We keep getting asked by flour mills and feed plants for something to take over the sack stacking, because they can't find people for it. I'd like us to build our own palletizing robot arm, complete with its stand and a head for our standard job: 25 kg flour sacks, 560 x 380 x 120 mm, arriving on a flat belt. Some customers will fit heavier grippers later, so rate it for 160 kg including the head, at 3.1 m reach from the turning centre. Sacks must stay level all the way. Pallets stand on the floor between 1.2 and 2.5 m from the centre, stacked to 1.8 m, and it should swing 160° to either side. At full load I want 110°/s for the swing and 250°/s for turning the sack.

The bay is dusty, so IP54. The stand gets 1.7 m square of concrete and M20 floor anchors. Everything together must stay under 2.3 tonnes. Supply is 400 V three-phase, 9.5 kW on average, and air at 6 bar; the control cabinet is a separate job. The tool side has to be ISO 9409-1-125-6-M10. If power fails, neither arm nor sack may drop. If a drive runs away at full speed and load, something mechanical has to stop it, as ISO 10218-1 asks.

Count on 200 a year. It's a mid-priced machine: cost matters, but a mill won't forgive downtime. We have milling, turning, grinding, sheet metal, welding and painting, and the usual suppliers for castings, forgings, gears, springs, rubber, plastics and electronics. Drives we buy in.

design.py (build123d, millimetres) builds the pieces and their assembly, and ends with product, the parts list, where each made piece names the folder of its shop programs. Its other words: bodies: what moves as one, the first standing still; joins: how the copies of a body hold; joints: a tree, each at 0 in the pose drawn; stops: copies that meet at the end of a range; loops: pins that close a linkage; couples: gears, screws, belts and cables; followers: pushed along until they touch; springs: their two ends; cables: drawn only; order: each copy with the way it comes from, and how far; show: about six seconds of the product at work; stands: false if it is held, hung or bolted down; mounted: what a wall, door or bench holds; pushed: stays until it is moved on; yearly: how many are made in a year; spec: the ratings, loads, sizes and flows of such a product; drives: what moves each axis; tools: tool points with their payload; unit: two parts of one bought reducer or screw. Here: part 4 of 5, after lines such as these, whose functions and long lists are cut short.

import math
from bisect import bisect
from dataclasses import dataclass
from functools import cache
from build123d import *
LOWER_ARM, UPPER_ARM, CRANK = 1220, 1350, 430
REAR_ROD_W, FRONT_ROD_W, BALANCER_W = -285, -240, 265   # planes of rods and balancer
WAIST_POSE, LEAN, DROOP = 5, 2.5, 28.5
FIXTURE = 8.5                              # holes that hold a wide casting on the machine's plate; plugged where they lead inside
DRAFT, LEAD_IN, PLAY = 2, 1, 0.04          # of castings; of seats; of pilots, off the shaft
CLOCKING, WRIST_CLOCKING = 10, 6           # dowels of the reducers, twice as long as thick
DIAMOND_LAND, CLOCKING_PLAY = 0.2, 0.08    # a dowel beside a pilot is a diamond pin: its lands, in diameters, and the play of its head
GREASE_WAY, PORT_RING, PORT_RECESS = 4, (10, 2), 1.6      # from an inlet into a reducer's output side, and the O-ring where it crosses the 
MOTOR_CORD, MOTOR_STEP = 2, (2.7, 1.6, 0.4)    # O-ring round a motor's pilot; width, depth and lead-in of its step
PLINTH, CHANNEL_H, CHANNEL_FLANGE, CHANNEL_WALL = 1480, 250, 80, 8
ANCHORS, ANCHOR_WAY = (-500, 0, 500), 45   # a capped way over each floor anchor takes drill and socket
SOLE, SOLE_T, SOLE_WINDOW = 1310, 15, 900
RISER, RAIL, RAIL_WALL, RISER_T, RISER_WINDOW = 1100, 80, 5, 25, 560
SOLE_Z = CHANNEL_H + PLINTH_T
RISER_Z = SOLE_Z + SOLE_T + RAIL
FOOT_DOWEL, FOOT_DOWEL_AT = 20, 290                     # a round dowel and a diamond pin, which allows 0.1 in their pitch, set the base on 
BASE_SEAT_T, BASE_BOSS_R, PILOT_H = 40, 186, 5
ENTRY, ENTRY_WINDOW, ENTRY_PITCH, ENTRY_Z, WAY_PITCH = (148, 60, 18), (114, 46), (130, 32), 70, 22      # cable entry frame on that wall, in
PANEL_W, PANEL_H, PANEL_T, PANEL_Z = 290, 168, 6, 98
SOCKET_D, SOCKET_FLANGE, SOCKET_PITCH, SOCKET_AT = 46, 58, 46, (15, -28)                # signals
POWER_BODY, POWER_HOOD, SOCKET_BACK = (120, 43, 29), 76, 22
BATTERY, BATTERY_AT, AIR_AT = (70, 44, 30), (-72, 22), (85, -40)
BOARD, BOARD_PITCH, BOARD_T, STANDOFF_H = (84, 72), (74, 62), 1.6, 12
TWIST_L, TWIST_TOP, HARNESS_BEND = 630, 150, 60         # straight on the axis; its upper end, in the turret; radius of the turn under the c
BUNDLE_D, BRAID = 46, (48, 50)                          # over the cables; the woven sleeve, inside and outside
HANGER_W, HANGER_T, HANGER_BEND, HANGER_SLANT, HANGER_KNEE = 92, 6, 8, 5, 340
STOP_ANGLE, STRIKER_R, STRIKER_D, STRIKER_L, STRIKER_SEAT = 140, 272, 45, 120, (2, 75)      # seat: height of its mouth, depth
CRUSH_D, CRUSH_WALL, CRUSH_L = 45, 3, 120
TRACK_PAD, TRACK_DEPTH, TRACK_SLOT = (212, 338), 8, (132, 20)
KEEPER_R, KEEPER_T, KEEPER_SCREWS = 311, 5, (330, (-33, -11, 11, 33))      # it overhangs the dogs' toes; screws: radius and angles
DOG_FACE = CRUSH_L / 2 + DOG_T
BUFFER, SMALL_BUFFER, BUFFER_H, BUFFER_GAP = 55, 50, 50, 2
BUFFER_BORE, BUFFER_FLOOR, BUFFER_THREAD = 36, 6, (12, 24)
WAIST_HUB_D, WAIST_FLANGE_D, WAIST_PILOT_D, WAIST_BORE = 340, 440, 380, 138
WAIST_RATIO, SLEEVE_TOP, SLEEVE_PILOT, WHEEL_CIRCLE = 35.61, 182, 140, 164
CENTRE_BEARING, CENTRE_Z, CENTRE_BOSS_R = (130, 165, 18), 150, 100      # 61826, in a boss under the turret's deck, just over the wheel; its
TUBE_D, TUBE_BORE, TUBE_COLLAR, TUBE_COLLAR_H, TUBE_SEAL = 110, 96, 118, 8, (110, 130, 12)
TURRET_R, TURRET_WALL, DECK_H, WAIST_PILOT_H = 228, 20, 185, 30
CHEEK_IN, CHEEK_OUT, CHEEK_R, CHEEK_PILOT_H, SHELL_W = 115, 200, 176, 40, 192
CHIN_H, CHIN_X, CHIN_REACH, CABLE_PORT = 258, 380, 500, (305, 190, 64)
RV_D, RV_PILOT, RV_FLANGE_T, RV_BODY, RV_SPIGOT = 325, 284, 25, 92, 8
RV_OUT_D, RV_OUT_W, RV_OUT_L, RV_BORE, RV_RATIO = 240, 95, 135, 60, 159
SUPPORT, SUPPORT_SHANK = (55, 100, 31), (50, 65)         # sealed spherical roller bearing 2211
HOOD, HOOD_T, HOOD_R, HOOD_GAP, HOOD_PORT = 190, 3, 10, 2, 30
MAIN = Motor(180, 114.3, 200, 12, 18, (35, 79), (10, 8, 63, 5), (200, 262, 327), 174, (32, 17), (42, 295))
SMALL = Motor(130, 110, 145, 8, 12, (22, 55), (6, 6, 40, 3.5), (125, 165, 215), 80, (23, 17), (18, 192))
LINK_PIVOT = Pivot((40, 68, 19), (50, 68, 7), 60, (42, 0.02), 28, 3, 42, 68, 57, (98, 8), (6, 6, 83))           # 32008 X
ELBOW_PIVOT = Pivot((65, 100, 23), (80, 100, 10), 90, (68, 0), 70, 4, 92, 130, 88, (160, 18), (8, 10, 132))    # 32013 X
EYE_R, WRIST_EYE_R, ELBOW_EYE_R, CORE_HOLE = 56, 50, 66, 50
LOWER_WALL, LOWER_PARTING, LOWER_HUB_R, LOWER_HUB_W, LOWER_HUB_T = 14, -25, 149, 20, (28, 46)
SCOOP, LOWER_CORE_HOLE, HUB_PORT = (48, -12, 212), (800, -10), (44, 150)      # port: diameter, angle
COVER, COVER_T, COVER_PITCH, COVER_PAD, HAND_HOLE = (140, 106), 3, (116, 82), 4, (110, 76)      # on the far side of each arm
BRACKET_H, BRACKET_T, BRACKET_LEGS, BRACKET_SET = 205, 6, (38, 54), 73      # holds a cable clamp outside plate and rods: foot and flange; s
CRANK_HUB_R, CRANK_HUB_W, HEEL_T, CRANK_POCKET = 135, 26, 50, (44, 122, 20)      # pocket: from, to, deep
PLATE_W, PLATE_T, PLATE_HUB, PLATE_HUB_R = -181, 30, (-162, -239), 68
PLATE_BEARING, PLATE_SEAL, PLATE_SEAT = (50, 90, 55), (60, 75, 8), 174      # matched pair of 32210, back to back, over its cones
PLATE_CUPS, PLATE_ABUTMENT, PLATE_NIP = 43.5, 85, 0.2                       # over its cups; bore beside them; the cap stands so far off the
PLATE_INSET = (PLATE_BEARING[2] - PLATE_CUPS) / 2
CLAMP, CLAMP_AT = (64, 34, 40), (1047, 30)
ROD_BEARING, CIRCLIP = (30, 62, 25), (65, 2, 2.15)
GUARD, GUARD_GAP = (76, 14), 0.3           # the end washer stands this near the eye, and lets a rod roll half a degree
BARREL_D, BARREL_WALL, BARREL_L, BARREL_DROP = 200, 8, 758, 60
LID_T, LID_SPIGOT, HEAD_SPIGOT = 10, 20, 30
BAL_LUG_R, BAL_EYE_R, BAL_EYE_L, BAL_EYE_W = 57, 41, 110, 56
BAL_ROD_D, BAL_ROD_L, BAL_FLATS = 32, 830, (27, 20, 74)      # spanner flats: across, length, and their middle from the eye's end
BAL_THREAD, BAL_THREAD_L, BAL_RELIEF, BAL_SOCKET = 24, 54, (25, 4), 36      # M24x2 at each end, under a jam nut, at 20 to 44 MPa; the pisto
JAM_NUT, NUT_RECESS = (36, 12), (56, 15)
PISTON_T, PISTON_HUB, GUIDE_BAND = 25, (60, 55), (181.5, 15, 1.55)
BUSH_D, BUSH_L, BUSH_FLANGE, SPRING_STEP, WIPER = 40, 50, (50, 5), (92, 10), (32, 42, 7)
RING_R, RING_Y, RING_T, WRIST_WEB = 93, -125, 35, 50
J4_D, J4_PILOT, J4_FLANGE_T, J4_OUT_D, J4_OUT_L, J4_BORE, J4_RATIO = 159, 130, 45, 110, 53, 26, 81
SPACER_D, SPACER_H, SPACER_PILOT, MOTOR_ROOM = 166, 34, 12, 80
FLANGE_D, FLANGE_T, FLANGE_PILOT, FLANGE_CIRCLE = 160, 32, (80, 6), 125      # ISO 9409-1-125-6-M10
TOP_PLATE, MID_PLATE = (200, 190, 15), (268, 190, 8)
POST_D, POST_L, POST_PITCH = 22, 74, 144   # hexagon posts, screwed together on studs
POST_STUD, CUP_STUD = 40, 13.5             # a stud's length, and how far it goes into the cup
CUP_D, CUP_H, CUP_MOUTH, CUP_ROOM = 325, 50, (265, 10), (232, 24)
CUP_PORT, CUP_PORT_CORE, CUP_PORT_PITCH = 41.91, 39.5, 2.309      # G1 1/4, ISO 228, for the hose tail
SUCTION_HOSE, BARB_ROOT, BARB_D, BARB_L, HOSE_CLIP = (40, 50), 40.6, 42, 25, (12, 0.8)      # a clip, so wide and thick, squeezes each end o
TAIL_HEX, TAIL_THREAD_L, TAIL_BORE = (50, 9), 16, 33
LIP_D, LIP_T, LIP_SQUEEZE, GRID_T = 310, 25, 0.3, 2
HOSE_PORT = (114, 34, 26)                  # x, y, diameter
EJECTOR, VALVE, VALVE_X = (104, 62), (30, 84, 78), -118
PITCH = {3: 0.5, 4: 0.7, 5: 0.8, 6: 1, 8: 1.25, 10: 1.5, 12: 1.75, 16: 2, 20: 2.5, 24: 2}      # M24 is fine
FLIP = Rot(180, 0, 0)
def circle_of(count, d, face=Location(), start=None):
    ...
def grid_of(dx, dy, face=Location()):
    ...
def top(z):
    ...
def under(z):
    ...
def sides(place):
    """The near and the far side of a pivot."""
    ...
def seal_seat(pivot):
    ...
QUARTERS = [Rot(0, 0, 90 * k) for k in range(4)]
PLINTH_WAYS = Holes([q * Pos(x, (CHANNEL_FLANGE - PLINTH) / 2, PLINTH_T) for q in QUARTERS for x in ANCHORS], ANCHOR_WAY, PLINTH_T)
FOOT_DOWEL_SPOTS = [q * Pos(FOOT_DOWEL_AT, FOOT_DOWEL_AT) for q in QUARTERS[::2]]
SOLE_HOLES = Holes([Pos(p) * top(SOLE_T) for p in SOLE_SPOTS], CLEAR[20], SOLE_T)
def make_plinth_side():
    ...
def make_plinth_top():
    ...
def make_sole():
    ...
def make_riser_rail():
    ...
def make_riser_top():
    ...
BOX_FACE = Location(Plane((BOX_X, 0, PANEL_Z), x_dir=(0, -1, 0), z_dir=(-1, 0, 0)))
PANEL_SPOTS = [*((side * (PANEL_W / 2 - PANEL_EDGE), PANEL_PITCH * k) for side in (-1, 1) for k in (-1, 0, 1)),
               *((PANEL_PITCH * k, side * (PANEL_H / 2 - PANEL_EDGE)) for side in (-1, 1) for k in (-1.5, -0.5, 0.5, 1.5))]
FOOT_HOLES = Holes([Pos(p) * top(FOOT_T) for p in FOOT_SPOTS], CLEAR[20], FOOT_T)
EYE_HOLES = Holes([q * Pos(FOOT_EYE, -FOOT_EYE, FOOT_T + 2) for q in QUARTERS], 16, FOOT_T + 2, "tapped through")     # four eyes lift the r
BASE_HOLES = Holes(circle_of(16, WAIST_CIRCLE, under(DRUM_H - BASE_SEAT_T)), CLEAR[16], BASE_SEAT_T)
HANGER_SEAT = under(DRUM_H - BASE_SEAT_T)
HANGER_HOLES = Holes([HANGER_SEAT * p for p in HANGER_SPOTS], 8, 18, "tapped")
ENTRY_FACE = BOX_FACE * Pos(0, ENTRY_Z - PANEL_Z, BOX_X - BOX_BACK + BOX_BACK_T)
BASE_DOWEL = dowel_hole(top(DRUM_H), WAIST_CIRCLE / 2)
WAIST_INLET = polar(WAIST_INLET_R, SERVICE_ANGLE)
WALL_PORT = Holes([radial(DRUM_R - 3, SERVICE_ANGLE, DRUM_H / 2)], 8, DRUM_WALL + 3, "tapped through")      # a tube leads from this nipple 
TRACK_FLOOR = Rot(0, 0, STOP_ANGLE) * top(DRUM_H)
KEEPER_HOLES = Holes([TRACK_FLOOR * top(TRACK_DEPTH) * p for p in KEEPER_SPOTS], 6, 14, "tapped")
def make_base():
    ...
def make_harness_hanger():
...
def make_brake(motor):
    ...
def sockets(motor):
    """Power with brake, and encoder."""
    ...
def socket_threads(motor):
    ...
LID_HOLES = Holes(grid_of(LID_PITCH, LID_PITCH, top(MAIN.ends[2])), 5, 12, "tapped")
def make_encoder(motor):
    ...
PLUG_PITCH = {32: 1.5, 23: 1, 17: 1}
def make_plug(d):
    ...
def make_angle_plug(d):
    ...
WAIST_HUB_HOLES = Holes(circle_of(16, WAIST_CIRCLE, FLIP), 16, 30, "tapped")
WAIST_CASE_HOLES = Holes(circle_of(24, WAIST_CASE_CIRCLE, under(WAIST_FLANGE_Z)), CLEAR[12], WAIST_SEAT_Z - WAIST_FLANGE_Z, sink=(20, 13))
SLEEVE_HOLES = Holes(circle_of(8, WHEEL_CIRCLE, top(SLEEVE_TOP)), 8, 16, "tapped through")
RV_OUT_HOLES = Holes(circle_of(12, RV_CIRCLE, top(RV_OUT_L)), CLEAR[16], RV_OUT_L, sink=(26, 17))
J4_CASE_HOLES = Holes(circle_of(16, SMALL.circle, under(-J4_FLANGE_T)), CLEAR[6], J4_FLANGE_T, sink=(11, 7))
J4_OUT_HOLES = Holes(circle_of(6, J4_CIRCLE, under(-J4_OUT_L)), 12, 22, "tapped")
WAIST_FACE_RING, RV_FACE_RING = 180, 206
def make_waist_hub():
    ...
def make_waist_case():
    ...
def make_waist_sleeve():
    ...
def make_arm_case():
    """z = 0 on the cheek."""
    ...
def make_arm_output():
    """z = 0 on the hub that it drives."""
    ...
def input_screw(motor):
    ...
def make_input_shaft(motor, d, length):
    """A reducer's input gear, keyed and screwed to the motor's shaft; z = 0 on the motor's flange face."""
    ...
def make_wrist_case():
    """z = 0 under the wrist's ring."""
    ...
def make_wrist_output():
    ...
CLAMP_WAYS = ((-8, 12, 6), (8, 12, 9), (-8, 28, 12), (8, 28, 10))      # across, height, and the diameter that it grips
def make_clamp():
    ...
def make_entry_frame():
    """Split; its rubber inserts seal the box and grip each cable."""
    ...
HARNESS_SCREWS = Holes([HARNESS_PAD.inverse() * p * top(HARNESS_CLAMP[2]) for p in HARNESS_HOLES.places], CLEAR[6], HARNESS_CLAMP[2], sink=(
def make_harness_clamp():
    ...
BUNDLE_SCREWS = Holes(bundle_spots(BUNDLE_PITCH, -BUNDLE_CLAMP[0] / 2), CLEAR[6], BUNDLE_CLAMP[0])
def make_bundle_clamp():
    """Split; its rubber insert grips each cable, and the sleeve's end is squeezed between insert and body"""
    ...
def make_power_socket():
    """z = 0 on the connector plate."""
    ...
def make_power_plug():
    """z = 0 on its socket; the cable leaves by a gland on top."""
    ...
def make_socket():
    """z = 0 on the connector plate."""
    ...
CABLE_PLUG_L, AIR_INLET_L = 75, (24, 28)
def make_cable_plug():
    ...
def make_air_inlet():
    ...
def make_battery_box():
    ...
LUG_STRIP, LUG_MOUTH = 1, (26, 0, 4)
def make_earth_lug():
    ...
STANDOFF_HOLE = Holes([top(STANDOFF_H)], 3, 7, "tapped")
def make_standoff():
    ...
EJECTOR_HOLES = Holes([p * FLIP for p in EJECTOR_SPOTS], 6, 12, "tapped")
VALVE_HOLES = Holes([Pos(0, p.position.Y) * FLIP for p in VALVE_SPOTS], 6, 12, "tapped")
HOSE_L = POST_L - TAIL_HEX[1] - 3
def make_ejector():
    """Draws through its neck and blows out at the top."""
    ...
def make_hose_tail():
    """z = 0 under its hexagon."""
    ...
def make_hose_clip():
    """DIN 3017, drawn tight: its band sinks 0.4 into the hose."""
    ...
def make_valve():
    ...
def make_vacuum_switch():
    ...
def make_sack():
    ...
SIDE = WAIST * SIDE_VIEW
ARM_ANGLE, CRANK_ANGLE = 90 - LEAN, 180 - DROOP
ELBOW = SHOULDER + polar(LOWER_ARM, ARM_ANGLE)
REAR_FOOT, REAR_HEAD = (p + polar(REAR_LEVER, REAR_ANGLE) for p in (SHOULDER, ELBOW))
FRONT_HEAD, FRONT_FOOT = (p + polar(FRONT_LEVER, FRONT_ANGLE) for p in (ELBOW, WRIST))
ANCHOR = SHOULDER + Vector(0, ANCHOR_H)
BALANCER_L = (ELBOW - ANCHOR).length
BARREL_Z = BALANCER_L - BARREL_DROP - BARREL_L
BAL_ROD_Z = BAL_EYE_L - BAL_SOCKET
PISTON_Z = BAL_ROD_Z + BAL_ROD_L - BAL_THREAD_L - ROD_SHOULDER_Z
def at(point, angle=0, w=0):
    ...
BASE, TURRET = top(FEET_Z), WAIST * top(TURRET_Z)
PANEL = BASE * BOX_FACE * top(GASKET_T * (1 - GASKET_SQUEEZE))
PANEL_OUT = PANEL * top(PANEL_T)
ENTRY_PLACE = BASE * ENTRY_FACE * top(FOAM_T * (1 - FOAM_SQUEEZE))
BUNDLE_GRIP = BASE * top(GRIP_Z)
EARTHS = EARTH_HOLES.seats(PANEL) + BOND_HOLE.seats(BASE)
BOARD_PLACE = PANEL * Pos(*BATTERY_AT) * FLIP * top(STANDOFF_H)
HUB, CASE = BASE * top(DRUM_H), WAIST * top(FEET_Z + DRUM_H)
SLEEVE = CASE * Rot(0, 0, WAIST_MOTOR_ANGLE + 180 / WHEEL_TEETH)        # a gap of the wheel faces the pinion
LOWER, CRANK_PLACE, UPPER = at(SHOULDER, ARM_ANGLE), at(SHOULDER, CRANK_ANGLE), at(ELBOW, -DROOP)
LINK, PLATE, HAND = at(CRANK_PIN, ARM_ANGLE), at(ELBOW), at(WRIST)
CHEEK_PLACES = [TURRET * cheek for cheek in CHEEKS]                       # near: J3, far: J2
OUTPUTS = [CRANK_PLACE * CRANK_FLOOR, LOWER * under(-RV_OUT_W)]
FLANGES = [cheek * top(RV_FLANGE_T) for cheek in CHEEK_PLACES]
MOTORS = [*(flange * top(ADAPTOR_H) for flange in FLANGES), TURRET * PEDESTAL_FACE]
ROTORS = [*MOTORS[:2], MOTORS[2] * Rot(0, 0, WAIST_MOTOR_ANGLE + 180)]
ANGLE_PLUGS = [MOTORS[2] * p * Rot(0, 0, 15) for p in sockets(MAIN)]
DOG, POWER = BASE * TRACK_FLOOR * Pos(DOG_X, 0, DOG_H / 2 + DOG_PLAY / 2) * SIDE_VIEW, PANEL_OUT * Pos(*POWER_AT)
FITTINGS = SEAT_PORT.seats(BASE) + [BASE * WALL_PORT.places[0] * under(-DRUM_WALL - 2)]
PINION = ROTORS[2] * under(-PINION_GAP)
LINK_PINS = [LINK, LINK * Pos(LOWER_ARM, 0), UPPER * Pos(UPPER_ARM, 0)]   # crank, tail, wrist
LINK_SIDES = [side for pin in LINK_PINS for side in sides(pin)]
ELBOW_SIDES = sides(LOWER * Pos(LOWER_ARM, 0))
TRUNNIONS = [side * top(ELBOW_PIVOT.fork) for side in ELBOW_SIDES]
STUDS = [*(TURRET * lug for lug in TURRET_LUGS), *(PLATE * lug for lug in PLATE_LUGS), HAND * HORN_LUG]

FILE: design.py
ROD_SEATS = [*(stud * top(STUD_SHOULDER) for stud in STUDS), TRUNNIONS[0] * top(BAL_SHOULDER)]
ROD_EYES = [at(p, angle, w) * FLIP for p, angle, w in ((REAR_FOOT, ARM_ANGLE, REAR_ROD_W), (REAR_HEAD, ARM_ANGLE + 180, REAR_ROD_W),
                                                       (FRONT_HEAD, -DROOP, FRONT_ROD_W), (FRONT_FOOT, CRANK_ANGLE, FRONT_ROD_W))]
BAL_EYE = at(ANCHOR, Vector(1, 0).get_angle(ELBOW - ANCHOR), BALANCER_W)
BALANCER = BAL_EYE * Rot(0, 90, 0)
BARREL = BALANCER * top(BARREL_Z)
PLATE_BEARING_PLACE, PLATE_CAP_PLACE = PLATE * under(-PLATE_SEAT), PLATE * under(PLATE_HUB[1] - PLATE_NIP)
J4 = HAND * RING_UNDER * FLIP
WRIST_MOTOR = J4 * top(RING_T + SPACER_H)
TOOL = J4 * top(-J4_OUT_L - FLANGE_T)
MID = TOOL * top(-TOP_PLATE[2] - POST_L - MID_PLATE[2])
CUP = MID * top(-POST_L - CUP_H)
BRACKETS, PORT_PLACES = ([arm * place for arm, place in zip((LOWER, UPPER), places)] for places in (BRACKET_PADS, ARM_PORTS))
CLAMPS = [UPPER * CLAMP_PAD, HAND * WRIST_PAD, LOWER * INNER_PADS[0], UPPER * INNER_PADS[1], BRACKETS[0] * BRACKET_TOP, BRACKETS[1] * BRACKET_TOP * Rot(0, 0, 180)]
BUFFER_SEATS = [*BUFFER_HOLES.seats(TURRET), *DECK_BUFFER_HOLE.seats(TURRET), *LOWER_BUFFER_HOLES.seats(LOWER)]      # two on the chin, horn, deck, two on the lower arm
COVERS = [LOWER * COVER_FACES[0], UPPER * COVER_FACES[1]]
DOWELS = [*BASE_DOWEL.seats(BASE), *TURRET_DOWEL.seats(TURRET), *CHEEK_DOWELS.seats(TURRET), *CRANK_DOWEL.seats(CRANK_PLACE), *LOWER_DOWEL.seats(LOWER),
          *FLANGE_DOWEL.seats(TOOL)]
INLETS = [*WALL_PORT.seats(BASE, 0.5), *CRANK_INLET.seats(CRANK_PLACE), *LOWER_INLET.seats(LOWER), *BUSH_INLET.seats(BARREL)]
OUTLETS = [*ADAPTOR_PORTS.seats(FLANGES[0]), *ADAPTOR_PORTS.seats(FLANGES[1]), *DECK_PORTS.seats(TURRET), *PEDESTAL_DRAINS.seats(TURRET),
           *SPACER_PORT.seats(J4 * top(RING_T)), *FLANGE_INLET.seats(TOOL)]
BLANKED = {"Turret": TURRET_FIXTURE.seats(TURRET), "Lower arm": LOWER_FIXTURE.seats(LOWER, -2), "Upper arm": UPPER_FIXTURE.seats(UPPER, -2),
           "Rear link": LINK_FIXTURE.seats(LINK, -2)}
PORTS = [side * top(SHELL_W) for side in sides(TURRET * SIDE_VIEW * Pos(*CABLE_PORT[:2]))]
HOSE_GRIP, HOSE_WAYS = MID * Pos(*HOSE_PORT[:2], MID_PLATE[2]), {"air": (0, -4, 12), "valve": (0, 7, 6)}
HUB_WAYS = [(CLAMP[2] / 2 - height, -across, d) for across, height, d in CLAMP_WAYS]


if __name__ == "__main__":
    screw = cache(make_screw)
    side, rail, sole_bolt, foot_bolt, eye_bolt = make_plinth_side(), make_riser_rail(), make_bolt(35), make_bolt(60), make_eye_bolt()
    foot_washer, standoff, anchor_cap, fitting = make_ring(21, 37, 3), make_standoff(), make_blanking_plug(ANCHOR_WAY), make_fitting()
    stator, rotor, brake, encoder, key = (make(MAIN) for make in (make_stator, make_rotor, make_brake, make_encoder, make_key))
    case, output, flange, hood, lid = make_arm_case(), make_arm_output(), make_motor_flange(), make_motor_hood(), make_hood_lid()
    input_shaft, plug, encoder_plug = make_input_shaft(MAIN, (RV_BORE - 2, RV_BORE), 150), *map(make_plug, MAIN.plugs)
    output_ring, flange_ring = make_o_ring(RV_FACE_RING + 4, 4), make_o_ring(RV_PILOT - 5, 3)
    nipple, cup_plug, clamp, sunk_screw = make_nipple(), make_cup_plug(), make_clamp(), make_sunk_screw(20)
    buffer, small_buffer, bracket, arm_grommet = make_buffer(BUFFER), make_buffer(SMALL_BUFFER), make_cable_bracket(), make_grommet(CORE_HOLE, LOWER_WALL, (0, 0, CORE_HOLE - 14))
    link_pin, link_spacer, link_cap, link_seal = make_pin(LINK_PIVOT), make_spacer(LINK_PIVOT), make_link_cap(), make_lip_seal(*LINK_PIVOT.seal)
    link_cone, link_cup = (make_race(LINK_PIVOT.bearing, outer, 2) for outer in (False, True))
    elbow_cone, elbow_cup = (make_race(ELBOW_PIVOT.bearing, outer, 2.5) for outer in (False, True))
    elbow_seal, arm_cover, port_ring, post_stud = make_lip_seal(*ELBOW_PIVOT.seal), make_arm_cover(), make_o_ring(*PORT_RING), make_set_screw(10, POST_STUD)
    stud, rod_eye, circlip, end_washer = make_stud(), make_rod_eye(), make_circlip(), make_end_washer()
    rod_inner, rod_outer = make_race(ROD_BEARING, False), make_race(ROD_BEARING, True)
    link_shim, elbow_shim, motor_ring = make_shim(LINK_PIVOT), make_shim(ELBOW_PIVOT), make_o_ring(MAIN.pilot - 0.3, MOTOR_CORD)
    lock_washer, earth_lug, grommet = make_ring(6.4, 11, 0.7), make_earth_lug(), make_grommet(CABLE_PORT[2], TURRET_WALL, (0, 0, CABLE_PORT[2] - 8))
    wrist_ring, jack_plug, grease_plug = make_o_ring(J4_PILOT - 5, 3), make_set_screw(12, 16), make_set_screw(8, 10)
    post, jam_nut, hose_clip, stop_dog, blanking_plug = make_post(), make_jam_nut(), make_hose_clip(), make_stop_dog(), make_blanking_plug(FIXTURE)
    dowel, wrist_dowel = (make_diamond_pin(d, CLOCKING_PLAY) for d in (CLOCKING, WRIST_CLOCKING))
    assembly = Compound(children=[
        *[q * Pos(0, -PLINTH / 2, CHANNEL_H / 2) * Rot(-90, 0, 0) * Rot(0, 0, 180) * side for q in QUARTERS],  # Plinth side
        top(CHANNEL_H) * make_plinth_top(),  # Plinth top-1
        *[p * anchor_cap for p in PLINTH_WAYS.seats(top(CHANNEL_H))],  # Anchor cap
        top(SOLE_Z) * make_sole(),  # Sole-1
        *[q * Pos(0, (RAIL - RISER) / 2, SOLE_Z + SOLE_T + RAIL / 2) * Rot(-90, 0, 0) * rail for q in QUARTERS],  # Riser rail
        top(RISER_Z) * make_riser_top(),  # Riser top-1
        *[p * sole_bolt for p in SOLE_HOLES.seats(top(SOLE_Z))],  # Sole bolt
        BASE * FOOT_DOWEL_SPOTS[0] * top(-FOOT_DOWEL) * make_dowel(FOOT_DOWEL, 2 * FOOT_DOWEL),  # Foot dowel-1
        BASE * FOOT_DOWEL_SPOTS[1] * Rot(0, 0, 45) * make_diamond_pin(FOOT_DOWEL, PLAY),  # Diamond pin-1
        BASE * make_base(),  # Base-1
        *[DOG * top(z) * stop_dog for z in (-DOG_FACE, CRUSH_L / 2)],  # Stop dog
        DOG * make_crush_tube(),  # Crush tube-1
        BASE * TRACK_FLOOR * top(TRACK_DEPTH) * make_dog_keeper(),  # Dog keeper-1
        *[p * screw(6, 16) for p in KEEPER_HOLES.seats(BASE, KEEPER_T)],  # Keeper screw
        *[p * fitting for p in FITTINGS],  # Grease fitting
        BASE * ENTRY_FACE * make_entry_gasket(),  # Entry gasket-1
        ENTRY_PLACE * make_entry_frame(),  # Entry frame-1
        *[p * screw(5, 30) for p in grid_of(*ENTRY_PITCH, ENTRY_PLACE * top(ENTRY[2]))],  # Entry screw
        *[p * foot_washer for p in FOOT_HOLES.seats(BASE)],  # Foot washer
        *[p * foot_bolt for p in FOOT_HOLES.seats(BASE, 3)],  # Foot bolt
        *[p * eye_bolt for p in EYE_HOLES.seats(BASE)[::2]],  # Eye bolt
        BASE * BOX_FACE * make_gasket(),  # Gasket-1
        PANEL * make_connector_plate(),  # Connector plate-1
        *[PANEL_OUT * Pos(*p) * screw(6, 16) for p in PANEL_SPOTS],  # Panel screw
        PANEL_OUT * Pos(*SOCKET_AT) * make_socket(),  # Base socket-1
        POWER * make_power_socket(),  # Power socket-1
        *[p * screw(4, 10) for p in SOCKET_HOLES.seats(PANEL, 4) + BATTERY_HOLES.seats(PANEL, 4)],  # Socket screw
        PANEL_OUT * Pos(*SOCKET_AT) * make_cable_plug(),  # Base plug-1
        POWER * top(POWER_BODY[2]) * make_power_plug(),  # Power plug-1
        PANEL_OUT * Pos(*AIR_AT) * make_air_inlet(),  # Air inlet-1
        PANEL * Pos(*AIR_AT) * FLIP * make_ring(20, 28, 5),  # Air inlet nut-1
        PANEL_OUT * Pos(*BATTERY_AT) * make_battery_box(),  # Battery box-1
        *[p * standoff for p in STANDOFF_HOLES.seats(PANEL)],  # Standoff
        BOARD_PLACE * make_backup_board(),  # Backup board-1
        *[p * screw(3, 6) for p in STANDOFF_HOLES.seats(PANEL, STANDOFF_H + BOARD_T)],  # Board screw
        *[p * lock_washer for p in EARTHS],  # Earth lock washer
        *[p * top(0.7) * earth_lug for p in EARTHS],  # Earth lug
        *[p * top(0.7 + LUG_STRIP) * screw(6, 8) for p in EARTHS],  # Earth screw
        HUB * top(-BASE_SEAT_T) * make_cable_tube(),  # Cable tube-1
        HUB * make_waist_hub(),  # Waist reducer hub-1
        CASE * make_waist_case(),  # Waist reducer case-1
        SLEEVE * make_waist_sleeve(),  # Waist reducer sleeve-1
        HUB * top(1.55) * make_o_ring(WAIST_FACE_RING, 4),  # Waist hub ring-1
        HUB * top(8) * make_o_ring(TUBE_D - 0.6, 3),  # Tube ring-1
        *[p * top(PORT_RECESS / 2) * port_ring for p in (HUB * Pos(WAIST_INLET), *FLANGE_WAY.seats(TOOL))],  # Port ring
        *[p * dowel for p in DOWELS[:6]],  # Clocking dowel
        TURRET * top(12) * make_o_ring(WAIST_PILOT_D - 5, 3),  # Waist case ring-1
        *[p * screw(16, 65) for p in BASE_HOLES.seats(BASE)],  # Waist hub screw
        BASE * HANGER_SEAT * make_harness_hanger(),  # Harness hanger-1
        *[p * screw(8, 20) for p in HANGER_HOLES.seats(BASE, HANGER_T)],  # Hanger screw
        BUNDLE_GRIP * make_bundle_clamp(),  # Bundle clamp-1
        *[p * screw(6, 70) for p in BUNDLE_SCREWS.seats(BUNDLE_GRIP)],  # Bundle screw
        BUNDLE_GRIP * make_ring(*BRAID, TWIST_L),  # Harness sleeve-1

        *[p * screw(12, 50) for p in WAIST_CASE_HOLES.seats(CASE, -13)],  # Waist case screw
        SLEEVE * top(SLEEVE_TOP) * make_centre_wheel(),  # Centre wheel-1
        *[p * screw(8, 25) for p in WHEEL_HOLES.seats(SLEEVE * top(SLEEVE_TOP))],  # Wheel screw
        TURRET * top(CENTRE_Z) * make_race(CENTRE_BEARING, False),  # Centre inner ring-1
        TURRET * top(CENTRE_Z) * make_race(CENTRE_BEARING, True),  # Centre outer ring-1
        TURRET * make_turret(),  # Turret-1
        TURRET * under(TUBE_SEAL_Z) * make_lip_seal(*TUBE_SEAL),  # Tube seal-1
        STRIKER_HOLE.seats(TURRET, -STRIKER_SEAT[1])[0] * make_striker(),  # Striker-1
        TURRET * HARNESS_PAD * make_harness_clamp(),  # Harness clamp-1
        *[p * screw(6, 50) for p in HARNESS_SCREWS.seats(TURRET * HARNESS_PAD, -8)],  # Harness screw
        *[p * grommet for p in PORTS],  # Cheek grommet
        PINION * make_pinion(),  # Pinion-1
        PINION * top(PINION_BORE) * make_washer(PINION_WASHER_D, MAIN.screw),  # Pinion washer-1
        PINION * top(PINION_BORE + WASHER_T) * screw(12, 30),  # Pinion screw-1
        *[p * stator for p in MOTORS],  # Main stator
        *[p * rotor for p in ROTORS],  # Main rotor
        *[p * brake for p in MOTORS],  # Main brake
        *[p * encoder for p in MOTORS],  # Main encoder
        *[p * key_place(MAIN) * key for p in ROTORS],  # Main key
        *[p * top(-MOTOR_STEP[1] / 2) * motor_ring for p in MOTORS],  # Main motor ring
        *[p * screw(12, 40) for motor in MOTORS for p in circle_of(4, MAIN.circle, motor * top(MAIN.flange_t))],  # Main motor screw
        *[motor * sockets(MAIN)[0] * plug for motor in MOTORS[:2]],  # Main plug
        *[p * encoder_plug for p in (*(motor * sockets(MAIN)[1] for motor in MOTORS[:2]), WRIST_MOTOR * sockets(SMALL)[1])],  # Encoder plug
        ANGLE_PLUGS[0] * make_angle_plug(MAIN.plugs[0]),  # Angle plug-1
        ANGLE_PLUGS[1] * make_angle_plug(MAIN.plugs[1]),  # Angle encoder plug-1
        *[p * case for p in CHEEK_PLACES],  # Arm reducer case
        *[p * output for p in OUTPUTS],  # Arm reducer output
        *[p * input_shaft for p in MOTORS[:2]],  # Arm reducer input
        *[p * input_screw(MAIN) * screw(12, 35) for p in MOTORS[:2]],  # Input screw
        *[p * top(1.55) * output_ring for p in OUTPUTS],  # Output ring
        *[p * top(RV_SPIGOT / 2) * flange_ring for p in FLANGES],  # Flange ring
        *[p * screw(16, 140) for place in OUTPUTS for p in RV_OUT_HOLES.seats(place, -17)],  # Hub screw
        *[p * flange for p in FLANGES],  # Motor flange
        *[p * screw(12, 70) for place in FLANGES for p in ADAPTOR_HOLES.seats(place)],  # Cheek screw
        *[p * nipple for p in INLETS],  # Grease nipple
        *[p * top(-1.5) * grease_plug for p in OUTLETS],  # Grease plug
        *[p * hood for p in MOTORS[:2]],  # Motor hood
        *[p * top(MAIN.ends[2]) * lid for p in MOTORS[:2]],  # Hood lid
        *[p * screw(5, 12) for motor in MOTORS[:2] for p in LID_HOLES.seats(motor, HOOD_T)],  # Lid screw
        *[p * buffer for p in BUFFER_SEATS[:2]],  # Buffer
        *[p * small_buffer for p in BUFFER_SEATS[2:]],  # Small buffer
        *[p * top(BUFFER_FLOOR) * screw(12, 25) for p in BUFFER_SEATS],  # Buffer screw
        LOWER * make_lower_arm(),  # Lower arm-1
        CRANK_PLACE * make_crank(),  # Crank-1
        CRANK_PLACE * top(CRANK_HUB_W) * make_support_pin(),  # Support pin-1
        LOWER * top(LOWER_HUB_W - SUPPORT[2]) * make_race(SUPPORT, False),  # Support inner ring-1
        LOWER * top(LOWER_HUB_W - SUPPORT[2]) * make_race(SUPPORT, True),  # Support outer ring-1
        UPPER * make_upper_arm(),  # Upper arm-1
        LINK * make_rear_link(),  # Rear link-1
        *[arm * p * top(-2) * cup_plug for arm, plugs in ((UPPER, UPPER_PLUGS), (LINK, LINK_PLUGS)) for p in plugs],  # Cup plug
        *[p * blanking_plug for places in BLANKED.values() for p in places],  # Blanking plug
        *[p * arm_cover for p in COVERS],  # Arm cover
        *[p * screw(6, 10) for cover in COVERS for p in cover_holes(cover).seats(lift=COVER_T)],  # Cover screw
        LOWER * HUB_MOUTH * make_grommet(HUB_PORT[0], LOWER_WALL + 4, *HUB_WAYS),  # Hub grommet-1
        *[p * arm_grommet for p in PORT_PLACES],  # Arm grommet
        *[p * bracket for p in BRACKETS],  # Cable bracket
        *[p * screw(6, 16) for place in BRACKETS for p in bracket_holes(place).seats(lift=BRACKET_T)],  # Bracket screw
        *[p * screw(12, 16) for p in SPARE_HOLES.seats(LOWER, -1)],  # Spare screw
        UPPER * make_pin(ELBOW_PIVOT),  # Elbow pin-1
        ELBOW_SIDES[1] * top(ELBOW_PIVOT.eye) * make_spacer(ELBOW_PIVOT),  # Elbow spacer-1
        *[p * top(seal_seat(ELBOW_PIVOT)) * elbow_seal for p in ELBOW_SIDES],  # Elbow seal
        *[p * top(ELBOW_PIVOT.seat) * elbow_cone for p in ELBOW_SIDES],  # Elbow cone
        *[p * top(ELBOW_PIVOT.seat) * elbow_cup for p in ELBOW_SIDES],  # Elbow cup
        *[p * top(ELBOW_PIVOT.seat + ELBOW_PIVOT.bearing[2]) * elbow_shim for p in ELBOW_SIDES],  # Elbow shim
        TRUNNIONS[0] * make_balancer_trunnion(),  # Balancer trunnion-1
        TRUNNIONS[1] * make_plate_trunnion(),  # Plate trunnion-1
        *[p * screw(10, 40) for place in TRUNNIONS for p in cap_pattern(ELBOW_PIVOT).seats(place)],  # Trunnion screw
        *[p * link_pin for p in LINK_PINS],  # Link pin
        *[p * top(LINK_PIVOT.eye) * link_spacer for p in LINK_SIDES[1::2]],  # Link spacer
        *[p * top(seal_seat(LINK_PIVOT)) * link_seal for p in LINK_SIDES],  # Link seal
        *[p * top(LINK_PIVOT.seat) * link_cone for p in LINK_SIDES],  # Link cone
        *[p * top(LINK_PIVOT.seat) * link_cup for p in LINK_SIDES],  # Link cup
        *[p * top(LINK_PIVOT.seat + LINK_PIVOT.bearing[2]) * link_shim for p in LINK_SIDES],  # Link shim
        *[p * top(LINK_PIVOT.fork) * link_cap for p in LINK_SIDES],  # Link cap
        *[p * screw(6, 20) for place in LINK_SIDES for p in cap_pattern(LINK_PIVOT).seats(place * top(LINK_PIVOT.fork))],  # Cap screw
        PLATE * make_elbow_plate(),  # Elbow plate-1
        PLATE * under(PLATE_SEAL_W) * make_lip_seal(*PLATE_SEAL),  # Plate seal-1
        PLATE_BEARING_PLACE * make_race(PLATE_BEARING, False, inset=PLATE_INSET),  # Plate inner ring-1
        PLATE_BEARING_PLACE * make_race(PLATE_BEARING, True, inset=PLATE_INSET),  # Plate outer ring-1
        PLATE_BEARING_PLACE * top(PLATE_BEARING[2]) * make_washer(PLATE_WASHER_D),  # Plate washer-1
        PLATE_CAP_PLACE * make_plate_cap(),  # Plate cap-1
        *[p * screw(6, 20) for p in PLATE_CAP_PATTERN.seats(PLATE_CAP_PLACE)],  # Plate cap screw
        *[p * stud for p in STUDS],  # Stud
        *[p * screw(8, 25) for place in STUDS for p in STUD_PATTERN.seats(place)],  # Stud screw
        *[p * rod_inner for p in ROD_SEATS],  # Rod inner ring
        *[p * rod_outer for p in ROD_SEATS],  # Rod outer ring
        *[p * top(ROD_BEARING[2] + 0.05) * circlip for p in ROD_SEATS],  # Circlip
        *[p * top(ROD_BEARING[2]) * end_washer for p in ROD_SEATS],  # End washer
        *[p * screw(10, 30) for p in (*(s * top(ROD_BEARING[2] + GUARD[1]) for s in ROD_SEATS), PLATE_BEARING_PLACE * top(PLATE_BEARING[2] + WASHER_T))],  # End screw
        *[p * rod_eye for p in ROD_EYES],  # Rod eye
        ROD_EYES[0] * make_rod_tube(LOWER_ARM),  # Rear rod-1
        ROD_EYES[2] * make_rod_tube(UPPER_ARM),  # Front rod-1
        BARREL * make_barrel(),  # Barrel-1
        BARREL * make_barrel_base(),  # Barrel base-1
        BARREL * top(GUIDE_Z) * make_rod_bush(),  # Rod bush-1
        BARREL * under(WIPER[2] - LID_T) * make_wiper(),  # Rod wiper-1
        BARREL * top(INNER_Z) * make_spring_guide(),  # Spring guide-1
        BARREL * top(LID_SPIGOT) * make_spring("outer"),  # Outer spring-1
        BARREL * top(INNER_Z) * make_spring("inner"),  # Inner spring-1
        BARREL * top(BARREL_L) * make_barrel_head(),  # Barrel head-1
        *[p * sunk_screw for p in BARREL_HOLES.seats(BARREL, -SINK_DROP)],  # Barrel screw
        *[p * jack_plug for p in JACK_HOLES.seats(BARREL * top(BARREL_L))],  # Jack plug
        BAL_EYE * Pos(BALANCER_L, 0) * Rot(0, 0, 180) * make_balancer_lug(),  # Balancer lug-1
        BALANCER * top(BAL_ROD_Z) * make_balancer_rod(),  # Balancer rod-1
        BALANCER * top(PISTON_Z) * make_piston(),  # Piston-1
        BALANCER * top(PISTON_Z + (PISTON_T - GUIDE_BAND[1]) / 2) * make_ring(GUIDE_BAND[0], GUIDE_BAND[0] + 2 * GUIDE_BAND[2], GUIDE_BAND[1]),  # Guide band-1
        BAL_EYE * make_balancer_eye(),  # Balancer eye-1
        *[BALANCER * top(z) * jam_nut for z in (BAL_EYE_L, PISTON_Z + NUT_Z)],  # Jam nut
        HAND * make_wrist(),  # Wrist-1
        J4 * make_wrist_case(),  # Wrist reducer case-1
        J4 * make_wrist_output(),  # Wrist reducer output-1
        WRIST_MOTOR * make_input_shaft(SMALL, (38, J4_BORE), RING_T + SPACER_H + 25),  # Wrist reducer input-1
        WRIST_MOTOR * input_screw(SMALL) * screw(8, 30),  # Wrist input screw-1
        *[J4 * top(z) * wrist_ring for z in (6, RING_T - SPACER_PILOT / 2)],  # Wrist ring
        *[p * screw(6, 50) for p in J4_CASE_HOLES.seats(J4, -7)],  # Wrist case screw
        J4 * top(RING_T) * make_wrist_adaptor(),  # Wrist adaptor-1
        *[p * wrist_dowel for p in RING_DOWEL.seats(HAND) + FLANGE_CLOCKING.seats(TOOL)],  # Wrist dowel
        WRIST_MOTOR * top(-MOTOR_STEP[1] / 2) * make_o_ring(SMALL.pilot, MOTOR_CORD),  # Wrist motor ring-1
        WRIST_MOTOR * make_stator(SMALL),  # Wrist stator-1
        WRIST_MOTOR * make_rotor(SMALL),  # Wrist rotor-1
        WRIST_MOTOR * make_brake(SMALL),  # Wrist brake-1
        WRIST_MOTOR * make_encoder(SMALL),  # Wrist encoder-1
        WRIST_MOTOR * key_place(SMALL) * make_key(SMALL),  # Wrist key-1
        *[p * screw(8, 60) for p in circle_of(4, SMALL.circle, WRIST_MOTOR * top(SMALL.flange_t))],  # Wrist motor screw
        WRIST_MOTOR * sockets(SMALL)[0] * make_plug(SMALL.plugs[0]),  # Wrist plug-1
        *[p * clamp for p in CLAMPS],  # Cable clamp
        *[p * screw(6, 40) for place in CLAMPS for p in clamp_holes(top(CLAMP[2] - 8)).seats(place)],  # Clamp screw
        TOOL * make_tool_flange(),  # Tool flange-1
        *[p * screw(12, 30) for p in FLANGE_SCREW_HOLES.seats(TOOL, -FLANGE_SINK)],  # Tool flange screw
        DOWELS[6] * dowel,  # Tool dowel-1
        TOOL * make_centring_ring(),  # Centring ring-1
        TOOL * top(-TOP_PLATE[2]) * make_top_plate(),  # Top plate-1
        *[p * screw(10, 30) for p in FLANGE_HOLES.seats(TOOL, TOP_PLATE[2])],  # Head screw
        *[p * post for z in (MID_PLATE[2], -POST_L) for p in grid_of(POST_PITCH, POST_PITCH, MID * top(z))],  # Post
        *[p * post_stud for z in ((MID_PLATE[2] + POST_STUD) / 2, POST_STUD - CUP_STUD - POST_L) for p in grid_of(POST_PITCH, POST_PITCH, MID * top(z))],  # Post stud
        *[p * screw(10, 35) for p in grid_of(POST_PITCH, POST_PITCH, TOOL)],  # Post screw
        MID * make_middle_plate(),  # Middle plate-1
        HOSE_GRIP * make_grommet(HOSE_PORT[2], MID_PLATE[2], *HOSE_WAYS.values()),  # Hose grommet-1
        MID * top(MID_PLATE[2]) * make_ejector(),  # Ejector-1
        MID * Pos(VALVE_X, 0, MID_PLATE[2]) * make_valve(),  # Valve-1
        *[MID * p * FLIP * screw(6, 16) for p in EJECTOR_SPOTS + VALVE_SPOTS],  # Ejector screw
        MID * top(-HOSE_L - 2) * make_ring(*SUCTION_HOSE, HOSE_L),  # Suction hose-1
        *[MID * top(z) * Rot(0, 0, 180) * hose_clip for z in (-BARB_L / 2, TAIL_HEX[1] + BARB_L / 2 - POST_L)],  # Hose clip
        CUP * top(CUP_H) * make_hose_tail(),  # Hose tail-1
        CUP * make_suction_cup(),  # Suction cup-1
        SWITCH_HOLE.seats(CUP)[0] * make_vacuum_switch(),  # Vacuum switch-1
        CUP * top(CUP_MOUTH[1] - GRID_T) * make_suction_grid(),  # Suction grid-1
        *[p * screw(5, 12) for p in GRID_HOLES.seats(CUP, GRID_T)],  # Grid screw
        CUP * top(-LIP_T) * make_suction_lip(),  # Suction lip-1
        CUP * top(LIP_T * (LIP_SQUEEZE - 1)) * make_sack(),  # Sack-1
    ])


# ================================================================ product

def made(name, material, finish, **more):
    return {name: {"folder": name.lower().replace(" ", "_"), "material": material, "finish": finish, **more}}


def bought(name, what, finish=None, grams=None, **more):
    return {name: {"bought": what, **({"finish": finish} if finish else {}), **({"grams": grams} if grams else {}), **more}}


def male(d, pitch, length):
    return [{"male": True, "d": d, "pitch": pitch, "from": [0, 0, 0], "to": [0, 0, -length]}]


def female(d, pitch, places, depth):
    return [{"male": False, "d": d, "pitch": pitch, "from": tuple(p.position), "to": tuple((p * top(-depth)).position)} for p in places]


def motor_plug(name, what, d, grams):
    return bought(name, f"keyed servo {what}", "#d9d9d4 plastic", grams, threads=male(d, PLUG_PITCH[d], 14))


def one(*names):
    return [f"{name}-1" for name in names]


def nth(k, *names):
    return [f"{name}-{k}" for name in names]


def run(name, first, last):
    return [f"{name}-{k}" for k in range(first, last + 1)]


def lot(name, size, k):
    """The k-th set of so many copies."""
    return run(name, size * (k - 1) + 1, size * k)


def spot(place, *point):
    return tuple((place * Pos(*point or (0, 0, 0))).position)


def way(place, *direction):
    return tuple(Vector(spot(place, *direction or (0, 0, 1))) - place.position)


def put(copies, source, travel):
    return {"put": [copies] if isinstance(copies, str) else copies, "from": source, "travel": travel}


def group(name, first, *steps):
    return {"group": name, "steps": [{"put": [first] if isinstance(first, str) else first}, *steps]}


NEAR, FAR, ABOVE, BELOW = way(SIDE), way(SIDE * FLIP), (0, 0, 1), (0, 0, -1)
YELLOW, GREY, DARK, LID_GREY, BLACK = "#e3b616 paint", "#8c9496 paint", "#4a4e50 paint", "#3c3a3c paint", "#26272b paint"
IRON, S235, S355, C45, CRMO, ALU = "ductile iron", "mild steel S235", "structural steel S355", "steel C45", "alloy steel 42CrMo4", "aluminium 6061-T6"
PURE_ALU = "aluminium 1050-H14"
MAIN_MOTOR = "AC servo motor 400 V 11 kW, 40 N m up to 2600 rpm, 4000 rpm at most, 180 frame, with shaft seal, thermal protector, 24 V brake and absolute encoder"
SMALL_MOTOR = "AC servo motor 400 V 3 kW, 6.4 N m up to 4500 rpm, 130 frame, with shaft seal, thermal protector, 24 V brake and absolute encoder"
WAIST_REDUCER, ARM_REDUCER = "hollow cycloidal reducer 320C, 35.61:1, 3136 N m", "cycloidal reducer 500N, 159:1, 4900 N m"
WRIST_REDUCER = "cycloidal reducer 42N, 81:1, 412 N m"
SUPPORT_BEARING, CLOCKING_PIN = "sealed spherical roller bearing BS2-2211-2RS", "diamond dowel pin 10x20, hardened and ground, shank p6"
POWER_CONNECTOR = "keyed heavy-duty connector 24 B with locking levers, 690 V: 9 contacts of 70 A, 3 of 40 A, 8 for the brakes and earth"
# Screws of reducers, motors and pivots are of grade 12.9 and set with thread locker; plugs and the hose tail are set with thread sealant.
# The screw of the deck's buffer closes a hole into the waist's grease chamber; its thread lock seals it.
SCREWS = {"Panel screw": "6x16", "Socket screw": "4x10", "Board screw": "3x6", "Earth screw": "6x8", "Waist hub screw": "16x65", "Waist case screw": "12x50",
          "Wheel screw": "8x25", "Pinion screw": "12x30", "Main motor screw": "12x40", "Hub screw": "16x140",
          "Trunnion screw": "10x40", "Cap screw": "6x20", "Plate cap screw": "6x20", "Stud screw": "8x25", "End screw": "10x30", "Wrist case screw": "6x50",
          "Wrist motor screw": "8x60", "Clamp screw": "6x40", "Tool flange screw": "12x30", "Head screw": "10x30", "Ejector screw": "6x16",
          "Post screw": "10x35", "Input screw": "12x35", "Wrist input screw": "8x30", "Grid screw": "5x12", "Entry screw": "5x30", "Harness screw": "6x50",
          "Cover screw": "6x10", "Keeper screw": "6x16", "Bracket screw": "6x16", "Bundle screw": "6x70"}

PIECES = {
    **made("Plinth side", S235, GREY), **made("Plinth top", S235, GREY), **made("Sole", S235, GREY),
    **made("Riser rail", S235, DARK), **made("Riser top", S235, GREY),
    **made("Base", IRON, YELLOW), **made("Turret", IRON, YELLOW), **made("Motor flange", "cast iron", YELLOW),
    **made("Lower arm", IRON, YELLOW), **made("Upper arm", IRON, YELLOW), **made("Rear link", IRON, YELLOW), **made("Crank", IRON, YELLOW),
    **made("Elbow plate", IRON, YELLOW), **made("Wrist", IRON, YELLOW), **made("Arm cover", S235, YELLOW), **made("Cable bracket", S235, YELLOW),
    **made("Stop dog", S355, YELLOW), **made("Crush tube", S355, YELLOW), **made("Dog keeper", S235, YELLOW), **made("Striker", CRMO, YELLOW),
    **made("Gasket", "rubber NBR", "black rubber"), **made("Entry gasket", "foam", "black rubber"),
    **made("Connector plate", S235, YELLOW), **made("Backup board", "FR4", "green plastic"),
    **made("Cable tube", C45, "steel"), **made("Centre wheel", CRMO, "steel"), **made("Pinion", CRMO, "steel"),
    **made("Motor hood", "aluminium 6063-T6", "#b4b6b8 paint"), **made("Hood lid", "aluminium 5052-H32", LID_GREY),
    **made("Support pin", CRMO, "steel"), **made("Elbow pin", CRMO, "steel"), **made("Link pin", CRMO, "steel"),
    **made("Elbow spacer", C45, "steel"), **made("Link spacer", C45, "steel"),
    **made("Balancer trunnion", CRMO, "blackened steel"), **made("Plate trunnion", CRMO, "blackened steel"), **made("Stud", CRMO, "blackened steel"),
    **made("Link cap", C45, "blackened steel"), **made("Plate cap", C45, "blackened steel"),
    **made("End washer", C45, "blackened steel"), **made("Plate washer", C45, "zinc steel"), **made("Pinion washer", C45, "steel"),
    **made("Rod eye", S355, YELLOW), **made("Rear rod", S355, YELLOW), **made("Front rod", S355, YELLOW),
    **made("Barrel", S355, BLACK), **made("Barrel base", S355, BLACK), **made("Barrel head", S355, BLACK), **made("Balancer lug", S355, BLACK),
    **made("Balancer eye", C45, BLACK, threads=BAL_EYE_HOLE.threads()), **made("Piston", C45, "steel", threads=PISTON_HOLE.threads()),
    **made("Balancer rod", CRMO, "chrome", threads=[{"male": True, "d": BAL_THREAD, "pitch": PITCH[BAL_THREAD], "from": [0, 0, z], "to": [0, 0, z + BAL_THREAD_L - BAL_RELIEF[1]]}
                                                    for z in (0, BAL_ROD_L - BAL_THREAD_L + BAL_RELIEF[1])]),
    **made("Rod bush", "phosphor bronze", "bronze"), **made("Spring guide", S355, "steel"),
    **made("Outer spring", "spring steel", "blackened steel"), **made("Inner spring", "spring steel", "blackened steel"),
    **made("Wrist adaptor", ALU, BLACK), **made("Tool flange", C45, "blackened steel"), **made("Centring ring", C45, "blackened steel"),
    **made("Top plate", ALU, "aluminium"), **made("Middle plate", ALU, "aluminium"), **made("Post", ALU, "aluminium"), **made("Suction cup", ALU, "aluminium"),
    **made("Suction grid", "stainless steel 304", "stainless steel"), **made("Suction lip", "foam", "#77797b rubber"),
    **made("Buffer", PURE_ALU, YELLOW), **made("Small buffer", PURE_ALU, YELLOW), **made("Harness hanger", S235, YELLOW),
    **{name: {"bought": f"ISO4762 M{size}"} for name, size in SCREWS.items()},
    **bought("Cheek screw", "ISO4762 M12x70", YELLOW), **bought("Spare screw", "ISO4762 M12x16", "blackened steel"), **bought("Lid screw", "ISO4762 M5x12", LID_GREY),
    **bought("Buffer screw", "ISO4762 M12x25 with thread lock"), **bought("Hanger screw", "ISO4762 M8x20 with thread lock"),
    **bought("Jack plug", "ISO4026 M12x16", BLACK), **bought("Grease plug", "ISO4026 M8x10", "blackened steel"),
    **bought("Sole bolt", "ISO4017 M20x35"), **bought("Foot bolt", "ISO4017 M20x60"), **bought("Foot washer", "ISO7089 M20"),
    **bought("Barrel screw", "ISO10642 M8x20", "blackened steel"), **bought("Tool dowel", CLOCKING_PIN, "steel", 11),
    **bought("Clocking dowel", CLOCKING_PIN, "steel", 11), **bought("Wrist dowel", "diamond dowel pin 6x12, hardened and ground, shank p6", "steel", 2),
    **bought("Foot dowel", "ISO2338 20x40"), **bought("Diamond pin", "diamond locating pin 20x40, hardened", "steel", 85), **bought("Post stud", "ISO4026 M10x40"),
    **bought("Jam nut", "thin hexagon nut ISO 8675 M24x2", "zinc steel", 60, threads=female(BAL_THREAD, PITCH[BAL_THREAD], [top(JAM_NUT[1])], JAM_NUT[1])),
    **bought("Eye bolt", "lifting eye bolt DIN 580 M16", "zinc steel", 290, threads=male(16, 2, 27)),
    **bought("Main stator", MAIN_MOTOR, BLACK, 17000), **bought("Main rotor", MAIN_MOTOR, "steel", 7000, threads=shaft_hole(MAIN).threads()),
    **bought("Main brake", MAIN_MOTOR, BLACK, 4500),
    **bought("Main encoder", MAIN_MOTOR, BLACK, 1500, threads=LID_HOLES.threads() + socket_threads(MAIN)),
    **bought("Wrist stator", SMALL_MOTOR, BLACK, 5000), **bought("Wrist rotor", SMALL_MOTOR, "steel", 2000, threads=shaft_hole(SMALL).threads()),
    **bought("Wrist brake", SMALL_MOTOR, BLACK, 1500),
    **bought("Wrist encoder", SMALL_MOTOR, BLACK, 500, threads=socket_threads(SMALL)),

    **bought("Main key", "parallel key DIN 6885 A 10x8x63", "steel", 38), **bought("Wrist key", "parallel key DIN 6885 A 6x6x40", "steel", 11),
    **motor_plug("Main plug", "power plug M32, 630 V 70 A", MAIN.plugs[0], 190), **motor_plug("Angle plug", "angled power plug M32, 630 V 70 A", MAIN.plugs[0], 220),
    **motor_plug("Wrist plug", "power plug M23, 630 V 28 A", SMALL.plugs[0], 100), **motor_plug("Encoder plug", "signal plug M17, 12 poles", MAIN.plugs[1], 50),
    **motor_plug("Angle encoder plug", "angled signal plug M17, 12 poles", MAIN.plugs[1], 60),
    **bought("Waist reducer hub", WAIST_REDUCER, "steel", 46000, threads=WAIST_HUB_HOLES.threads()), **bought("Waist reducer case", WAIST_REDUCER, YELLOW, 28000),
    **bought("Waist reducer sleeve", WAIST_REDUCER, "steel", 6000, threads=SLEEVE_HOLES.threads()),
    **bought("Arm reducer case", ARM_REDUCER, YELLOW, 21000), **bought("Arm reducer output", ARM_REDUCER, "steel", 34000),
    **bought("Arm reducer input", ARM_REDUCER, "steel", 2200),
    **bought("Wrist reducer case", WRIST_REDUCER, YELLOW, 2800), **bought("Wrist reducer output", WRIST_REDUCER, "steel", 3300, threads=J4_OUT_HOLES.threads()),
    **bought("Wrist reducer input", WRIST_REDUCER, "steel", 400),
    **bought("Waist hub ring", f"ORING {WAIST_FACE_RING}x4"), **bought("Tube ring", f"ORING {TUBE_D - 0.6}x3"), **bought("Waist case ring", f"ORING {WAIST_PILOT_D - 5}x3"),
    **bought("Output ring", f"ORING {RV_FACE_RING + 4}x4"), **bought("Flange ring", f"ORING {RV_PILOT - 5}x3"), **bought("Wrist ring", f"ORING {J4_PILOT - 5}x3"),
    **bought("Main motor ring", f"ORING {MAIN.pilot - 0.3:g}x{MOTOR_CORD}"), **bought("Wrist motor ring", f"ORING {SMALL.pilot}x{MOTOR_CORD}"),
    **bought("Port ring", "ORING {}x{}".format(*PORT_RING)), **bought("Rod wiper", "rod wiper 32x42x7", "black rubber", 8, material="rubber NBR"),
    **bought("Link shim", "precision shim ring 60x68x0.5", "steel", 3), **bought("Elbow shim", "precision shim ring 90x100x0.5", "steel", 6),
    **bought("Cheek grommet", "cable grommet for a 64 hole", "black rubber", 30, material="rubber EPDM"),
    **bought("Hose grommet", "split two-way gripping grommet for a 26 hole", "black rubber", 7, material="rubber EPDM"),
    **bought("Hub grommet", "split four-way gripping grommet for a 44 hole", "black rubber", 40, material="rubber EPDM"),
    **bought("Arm grommet", "split cable grommet for a 50 hole", "black rubber", 25, material="rubber EPDM"),
    **bought("Plate seal", "shaft seal 60x75x8", "black rubber", 22, material="rubber NBR"),
    **bought("Tube seal", "shaft seal 110x130x12", "black rubber", 70, material="rubber NBR"),
    **bought("Elbow seal", "shaft seal 80x100x10", "black rubber", 45, material="rubber NBR"),
    **bought("Link seal", "shaft seal 50x68x7", "black rubber", 20, material="rubber NBR"),
    **bought("Support inner ring", SUPPORT_BEARING, "steel", 600), **bought("Support outer ring", SUPPORT_BEARING, "steel", 400),
    **bought("Centre inner ring", "deep groove ball bearing 61826", "steel", 500), **bought("Centre outer ring", "deep groove ball bearing 61826", "steel", 430),
    **bought("Elbow cone", "tapered roller bearing 32013 X", "steel", 410), **bought("Elbow cup", "tapered roller bearing 32013 X", "steel", 220),
    **bought("Link cone", "tapered roller bearing 32008 X", "steel", 180), **bought("Link cup", "tapered roller bearing 32008 X", "steel", 95),
    **bought("Plate inner ring", "matched pair of tapered roller bearings 32210 DB", "steel", 850),
    **bought("Plate outer ring", "matched pair of tapered roller bearings 32210 DB", "steel", 550),
    **bought("Rod inner ring", "sealed spherical roller bearing BS2-2206-2RS", "steel", 200),
    **bought("Rod outer ring", "sealed spherical roller bearing BS2-2206-2RS", "steel", 140),
    **bought("Circlip", "retaining clip for bores, DIN 472 62x2", "blackened steel", 11, material="spring steel", flexible=True),
    **bought("Guide band", "PTFE guide band 15x1.55", "#6b4a2a plastic", 30, material="PTFE", flexible=True),
    **bought("Cup plug", "cup plug DIN 443 50", "#4a1a10 paint", 30), **bought("Grease nipple", "grease nipple M8", "zinc steel", 5, threads=male(8, 1.25, 7)),
    **bought("Blanking plug", "barbed blanking plug for an 8.5 hole", "#e3b616 rubber", 0.5, material="rubber EPDM"),
    **bought("Anchor cap", "barbed blanking plug for a 45 hole", "#8c9496 rubber", 14, material="rubber EPDM"),
    **bought("Grease fitting", "compression fitting M8 for 6 tube", "brass", 12, threads=male(8, 1.25, 7)),
    **bought("Entry frame", "split cable entry frame, size 24, ten gripping ways, IP65", "black plastic", 130, material="PA6"),
    **bought("Harness clamp", "ten-way cable clamp, polyamide", "black plastic", 180, material="PA6"),
    **bought("Power socket", POWER_CONNECTOR, "aluminium", 420), **bought("Power plug", POWER_CONNECTOR, BLACK, 620),
    **bought("Bundle clamp", "block clamp for a 50 sleeve, polyamide, with a ten-way rubber insert", "black plastic", 150, material="PA6"),
    **bought("Harness sleeve", "woven wrap-around cable sleeve 50, polyamide", "black plastic", 60, material="PA6", flexible=True),
    **bought("Cable clamp", "four-way cable clamp, polyamide", "black plastic", 70, material="PA6"),
    **bought("Base socket", "keyed circular signal socket size 32, 35 poles", "aluminium", 160, threads=[{"male": True, "d": 44, "pitch": 1.5, "from": [0, 0, 22], "to": [0, 0, 5]}]),
    **bought("Base plug", "keyed circular signal plug size 32, 35 poles", BLACK, 260, threads=female(44, 1.5, [top(22)], 15)),
    **bought("Air inlet", "bulkhead push-in fitting M20 for 12 hose", "brass", 70, threads=male(20, 1.5, AIR_INLET_L[0])),
    **bought("Air inlet nut", "lock nut M20x1.5", "brass", 12, threads=female(20, 1.5, [top(5)], 5)),
    **bought("Earth lug", "crimped ring terminal M6, 6 mm2", "brass", 3), **bought("Earth lock washer", "toothed lock washer DIN 6797 A M6", "zinc steel", 0.3),
    **bought("Battery box", "battery box with 3.6 V 8.5 Ah primary cell", "black plastic", 110),
    **bought("Standoff", "hexagon standoff M3x12, male and female", "brass", 2, threads=male(3, 0.5, PANEL_T) + STANDOFF_HOLE.threads()),
    **bought("Ejector", "high-flow vacuum ejector, 6 bar", "aluminium", 900, threads=EJECTOR_HOLES.threads()),
    **bought("Valve", "solenoid valve 3/2, normally open, 24 V 4 W, with blow-off", BLACK, 450, threads=VALVE_HOLES.threads()),
    **bought("Vacuum switch", "vacuum switch 24 V", "#d9d9d4 plastic", 45, threads=male(10, 1.5, 10)),
    **bought("Suction hose", "suction hose 40x50", "black rubber", 60, material="rubber EPDM"),
    **bought("Hose clip", "worm-drive hose clip DIN 3017, 40 to 60, 12 wide", "stainless steel", 25),
    **bought("Hose tail", "hose tail G1 1/4 for 40 hose", "aluminium", 80, threads=male(CUP_PORT, CUP_PORT_PITCH, TAIL_THREAD_L)),
    **bought("Sack", "sack of flour, 25 kg", "#ece8e0 paint", 25000, prop=True),
}


def fork_side(k):
    return nth(k, "Link seal", "Link cup", "Link shim", "Link cap") + lot("Cap screw", 6, k)


def eye_side(k):
    return nth(k, "Link pin", "Link spacer") + lot("Link cone", 2, k)


def stud_set(k):
    return nth(k, "Stud", "Rod inner ring", "End washer", "End screw") + lot("Stud screw", 6, k)


def eye_set(*ks):
    return [copy for k in ks for copy in nth(k, "Rod outer ring", "Circlip")]


def cover_set(k):
    return (nth(k, "Arm cover", "Arm grommet", "Cable bracket") + lot("Cover screw", 4, k) + lot("Bracket screw", 2, k)
            + [copy for n in (k + 2, k + 4) for copy in (f"Cable clamp-{n}", *lot("Clamp screw", 2, n))])


def blanks(casting):
    owners = [name for name, places in BLANKED.items() for _ in places]
    return [f"Blanking plug-{k + 1}" for k, name in enumerate(owners) if name == casting]


BODIES = {
    "base": one("Base"),
    "stop dog": run("Stop dog", 1, 2) + one("Crush tube"),
    "turret": one("Turret", "Waist reducer case", "Waist case ring", "Centre outer ring", "Tube seal", "Striker", "Harness clamp", "Angle plug", "Angle encoder plug")
    + run("Waist case screw", 1, 24) + run("Main motor screw", 1, 12) + run("Cheek screw", 1, 48) + run("Clocking dowel", 2, 4)
    + [copy for k in (1, 2, 3) for copy in nth(k, "Main stator", "Main brake", "Main encoder", "Main motor ring")]
    + [copy for k in (1, 2) for copy in nth(k, "Arm reducer case", "Flange ring", "Motor flange", "Motor hood", "Hood lid", "Main plug", "Encoder plug",
                                            "Harness screw", "Cheek grommet", "Buffer", "Small buffer") + stud_set(k)]
    + run("Buffer screw", 1, 4) + run("Lid screw", 1, 8) + run("Grease plug", 1, 8) + blanks("Turret"),
    "centre wheel": one("Waist reducer sleeve", "Centre wheel", "Centre inner ring") + run("Wheel screw", 1, 8),
    "waist rotor": one("Pinion", "Pinion washer", "Pinion screw") + nth(3, "Main rotor", "Main key"),
    "crank rotor": nth(1, "Main rotor", "Main key", "Arm reducer input", "Input screw"),
    "shoulder rotor": nth(2, "Main rotor", "Main key", "Arm reducer input", "Input screw"),
    "crank": one("Crank", "Support pin", "Support inner ring", "Arm reducer output", "Output ring") + lot("Hub screw", 12, 1) + eye_side(1)
    + ["Clocking dowel-5", "Grease nipple-2"],
    "lower arm": one("Lower arm", "Support outer ring", "Balancer trunnion", "Plate trunnion", "Plate inner ring", "Plate washer", "Hub grommet")
    + nth(2, "Arm reducer output", "Output ring") + lot("Hub screw", 12, 2) + run("Elbow seal", 1, 2) + run("Elbow cup", 1, 2) + run("Elbow shim", 1, 2)
    + run("Trunnion screw", 1, 16) + nth(6, "Rod inner ring", "End washer", "End screw", "Clocking dowel") + ["End screw-7", "Grease nipple-3"]
    + run("Small buffer", 3, 4) + run("Buffer screw", 5, 6) + run("Spare screw", 1, 2) + cover_set(1) + blanks("Lower arm"),
    "upper arm": one("Upper arm", "Elbow pin", "Elbow spacer", "Cable clamp", "Cup plug") + run("Elbow cone", 1, 2) + eye_side(2) + fork_side(5) + fork_side(6)
    + lot("Clamp screw", 2, 1) + cover_set(2) + blanks("Upper arm"),
    "rear link": one("Rear link") + [copy for k in (1, 2, 3, 4) for copy in fork_side(k)] + run("Cup plug", 2, 3) + blanks("Rear link"),
    "elbow plate": one("Elbow plate", "Plate seal", "Plate outer ring", "Plate cap") + run("Plate cap screw", 1, 6) + stud_set(3) + stud_set(4),
    "rear rod": one("Rear rod") + lot("Rod eye", 2, 1) + eye_set(2, 3),
    "front rod": one("Front rod") + lot("Rod eye", 2, 2) + eye_set(4, 5),
    "barrel": one("Barrel", "Barrel base", "Barrel head", "Balancer lug", "Rod bush", "Rod wiper", "Spring guide", "Outer spring", "Inner spring")
    + run("Barrel screw", 1, 12) + eye_set(6) + run("Jack plug", 1, 2) + ["Grease nipple-4"],
    "balancer rod": one("Balancer rod", "Piston", "Guide band", "Balancer eye") + run("Jam nut", 1, 2) + eye_set(1),
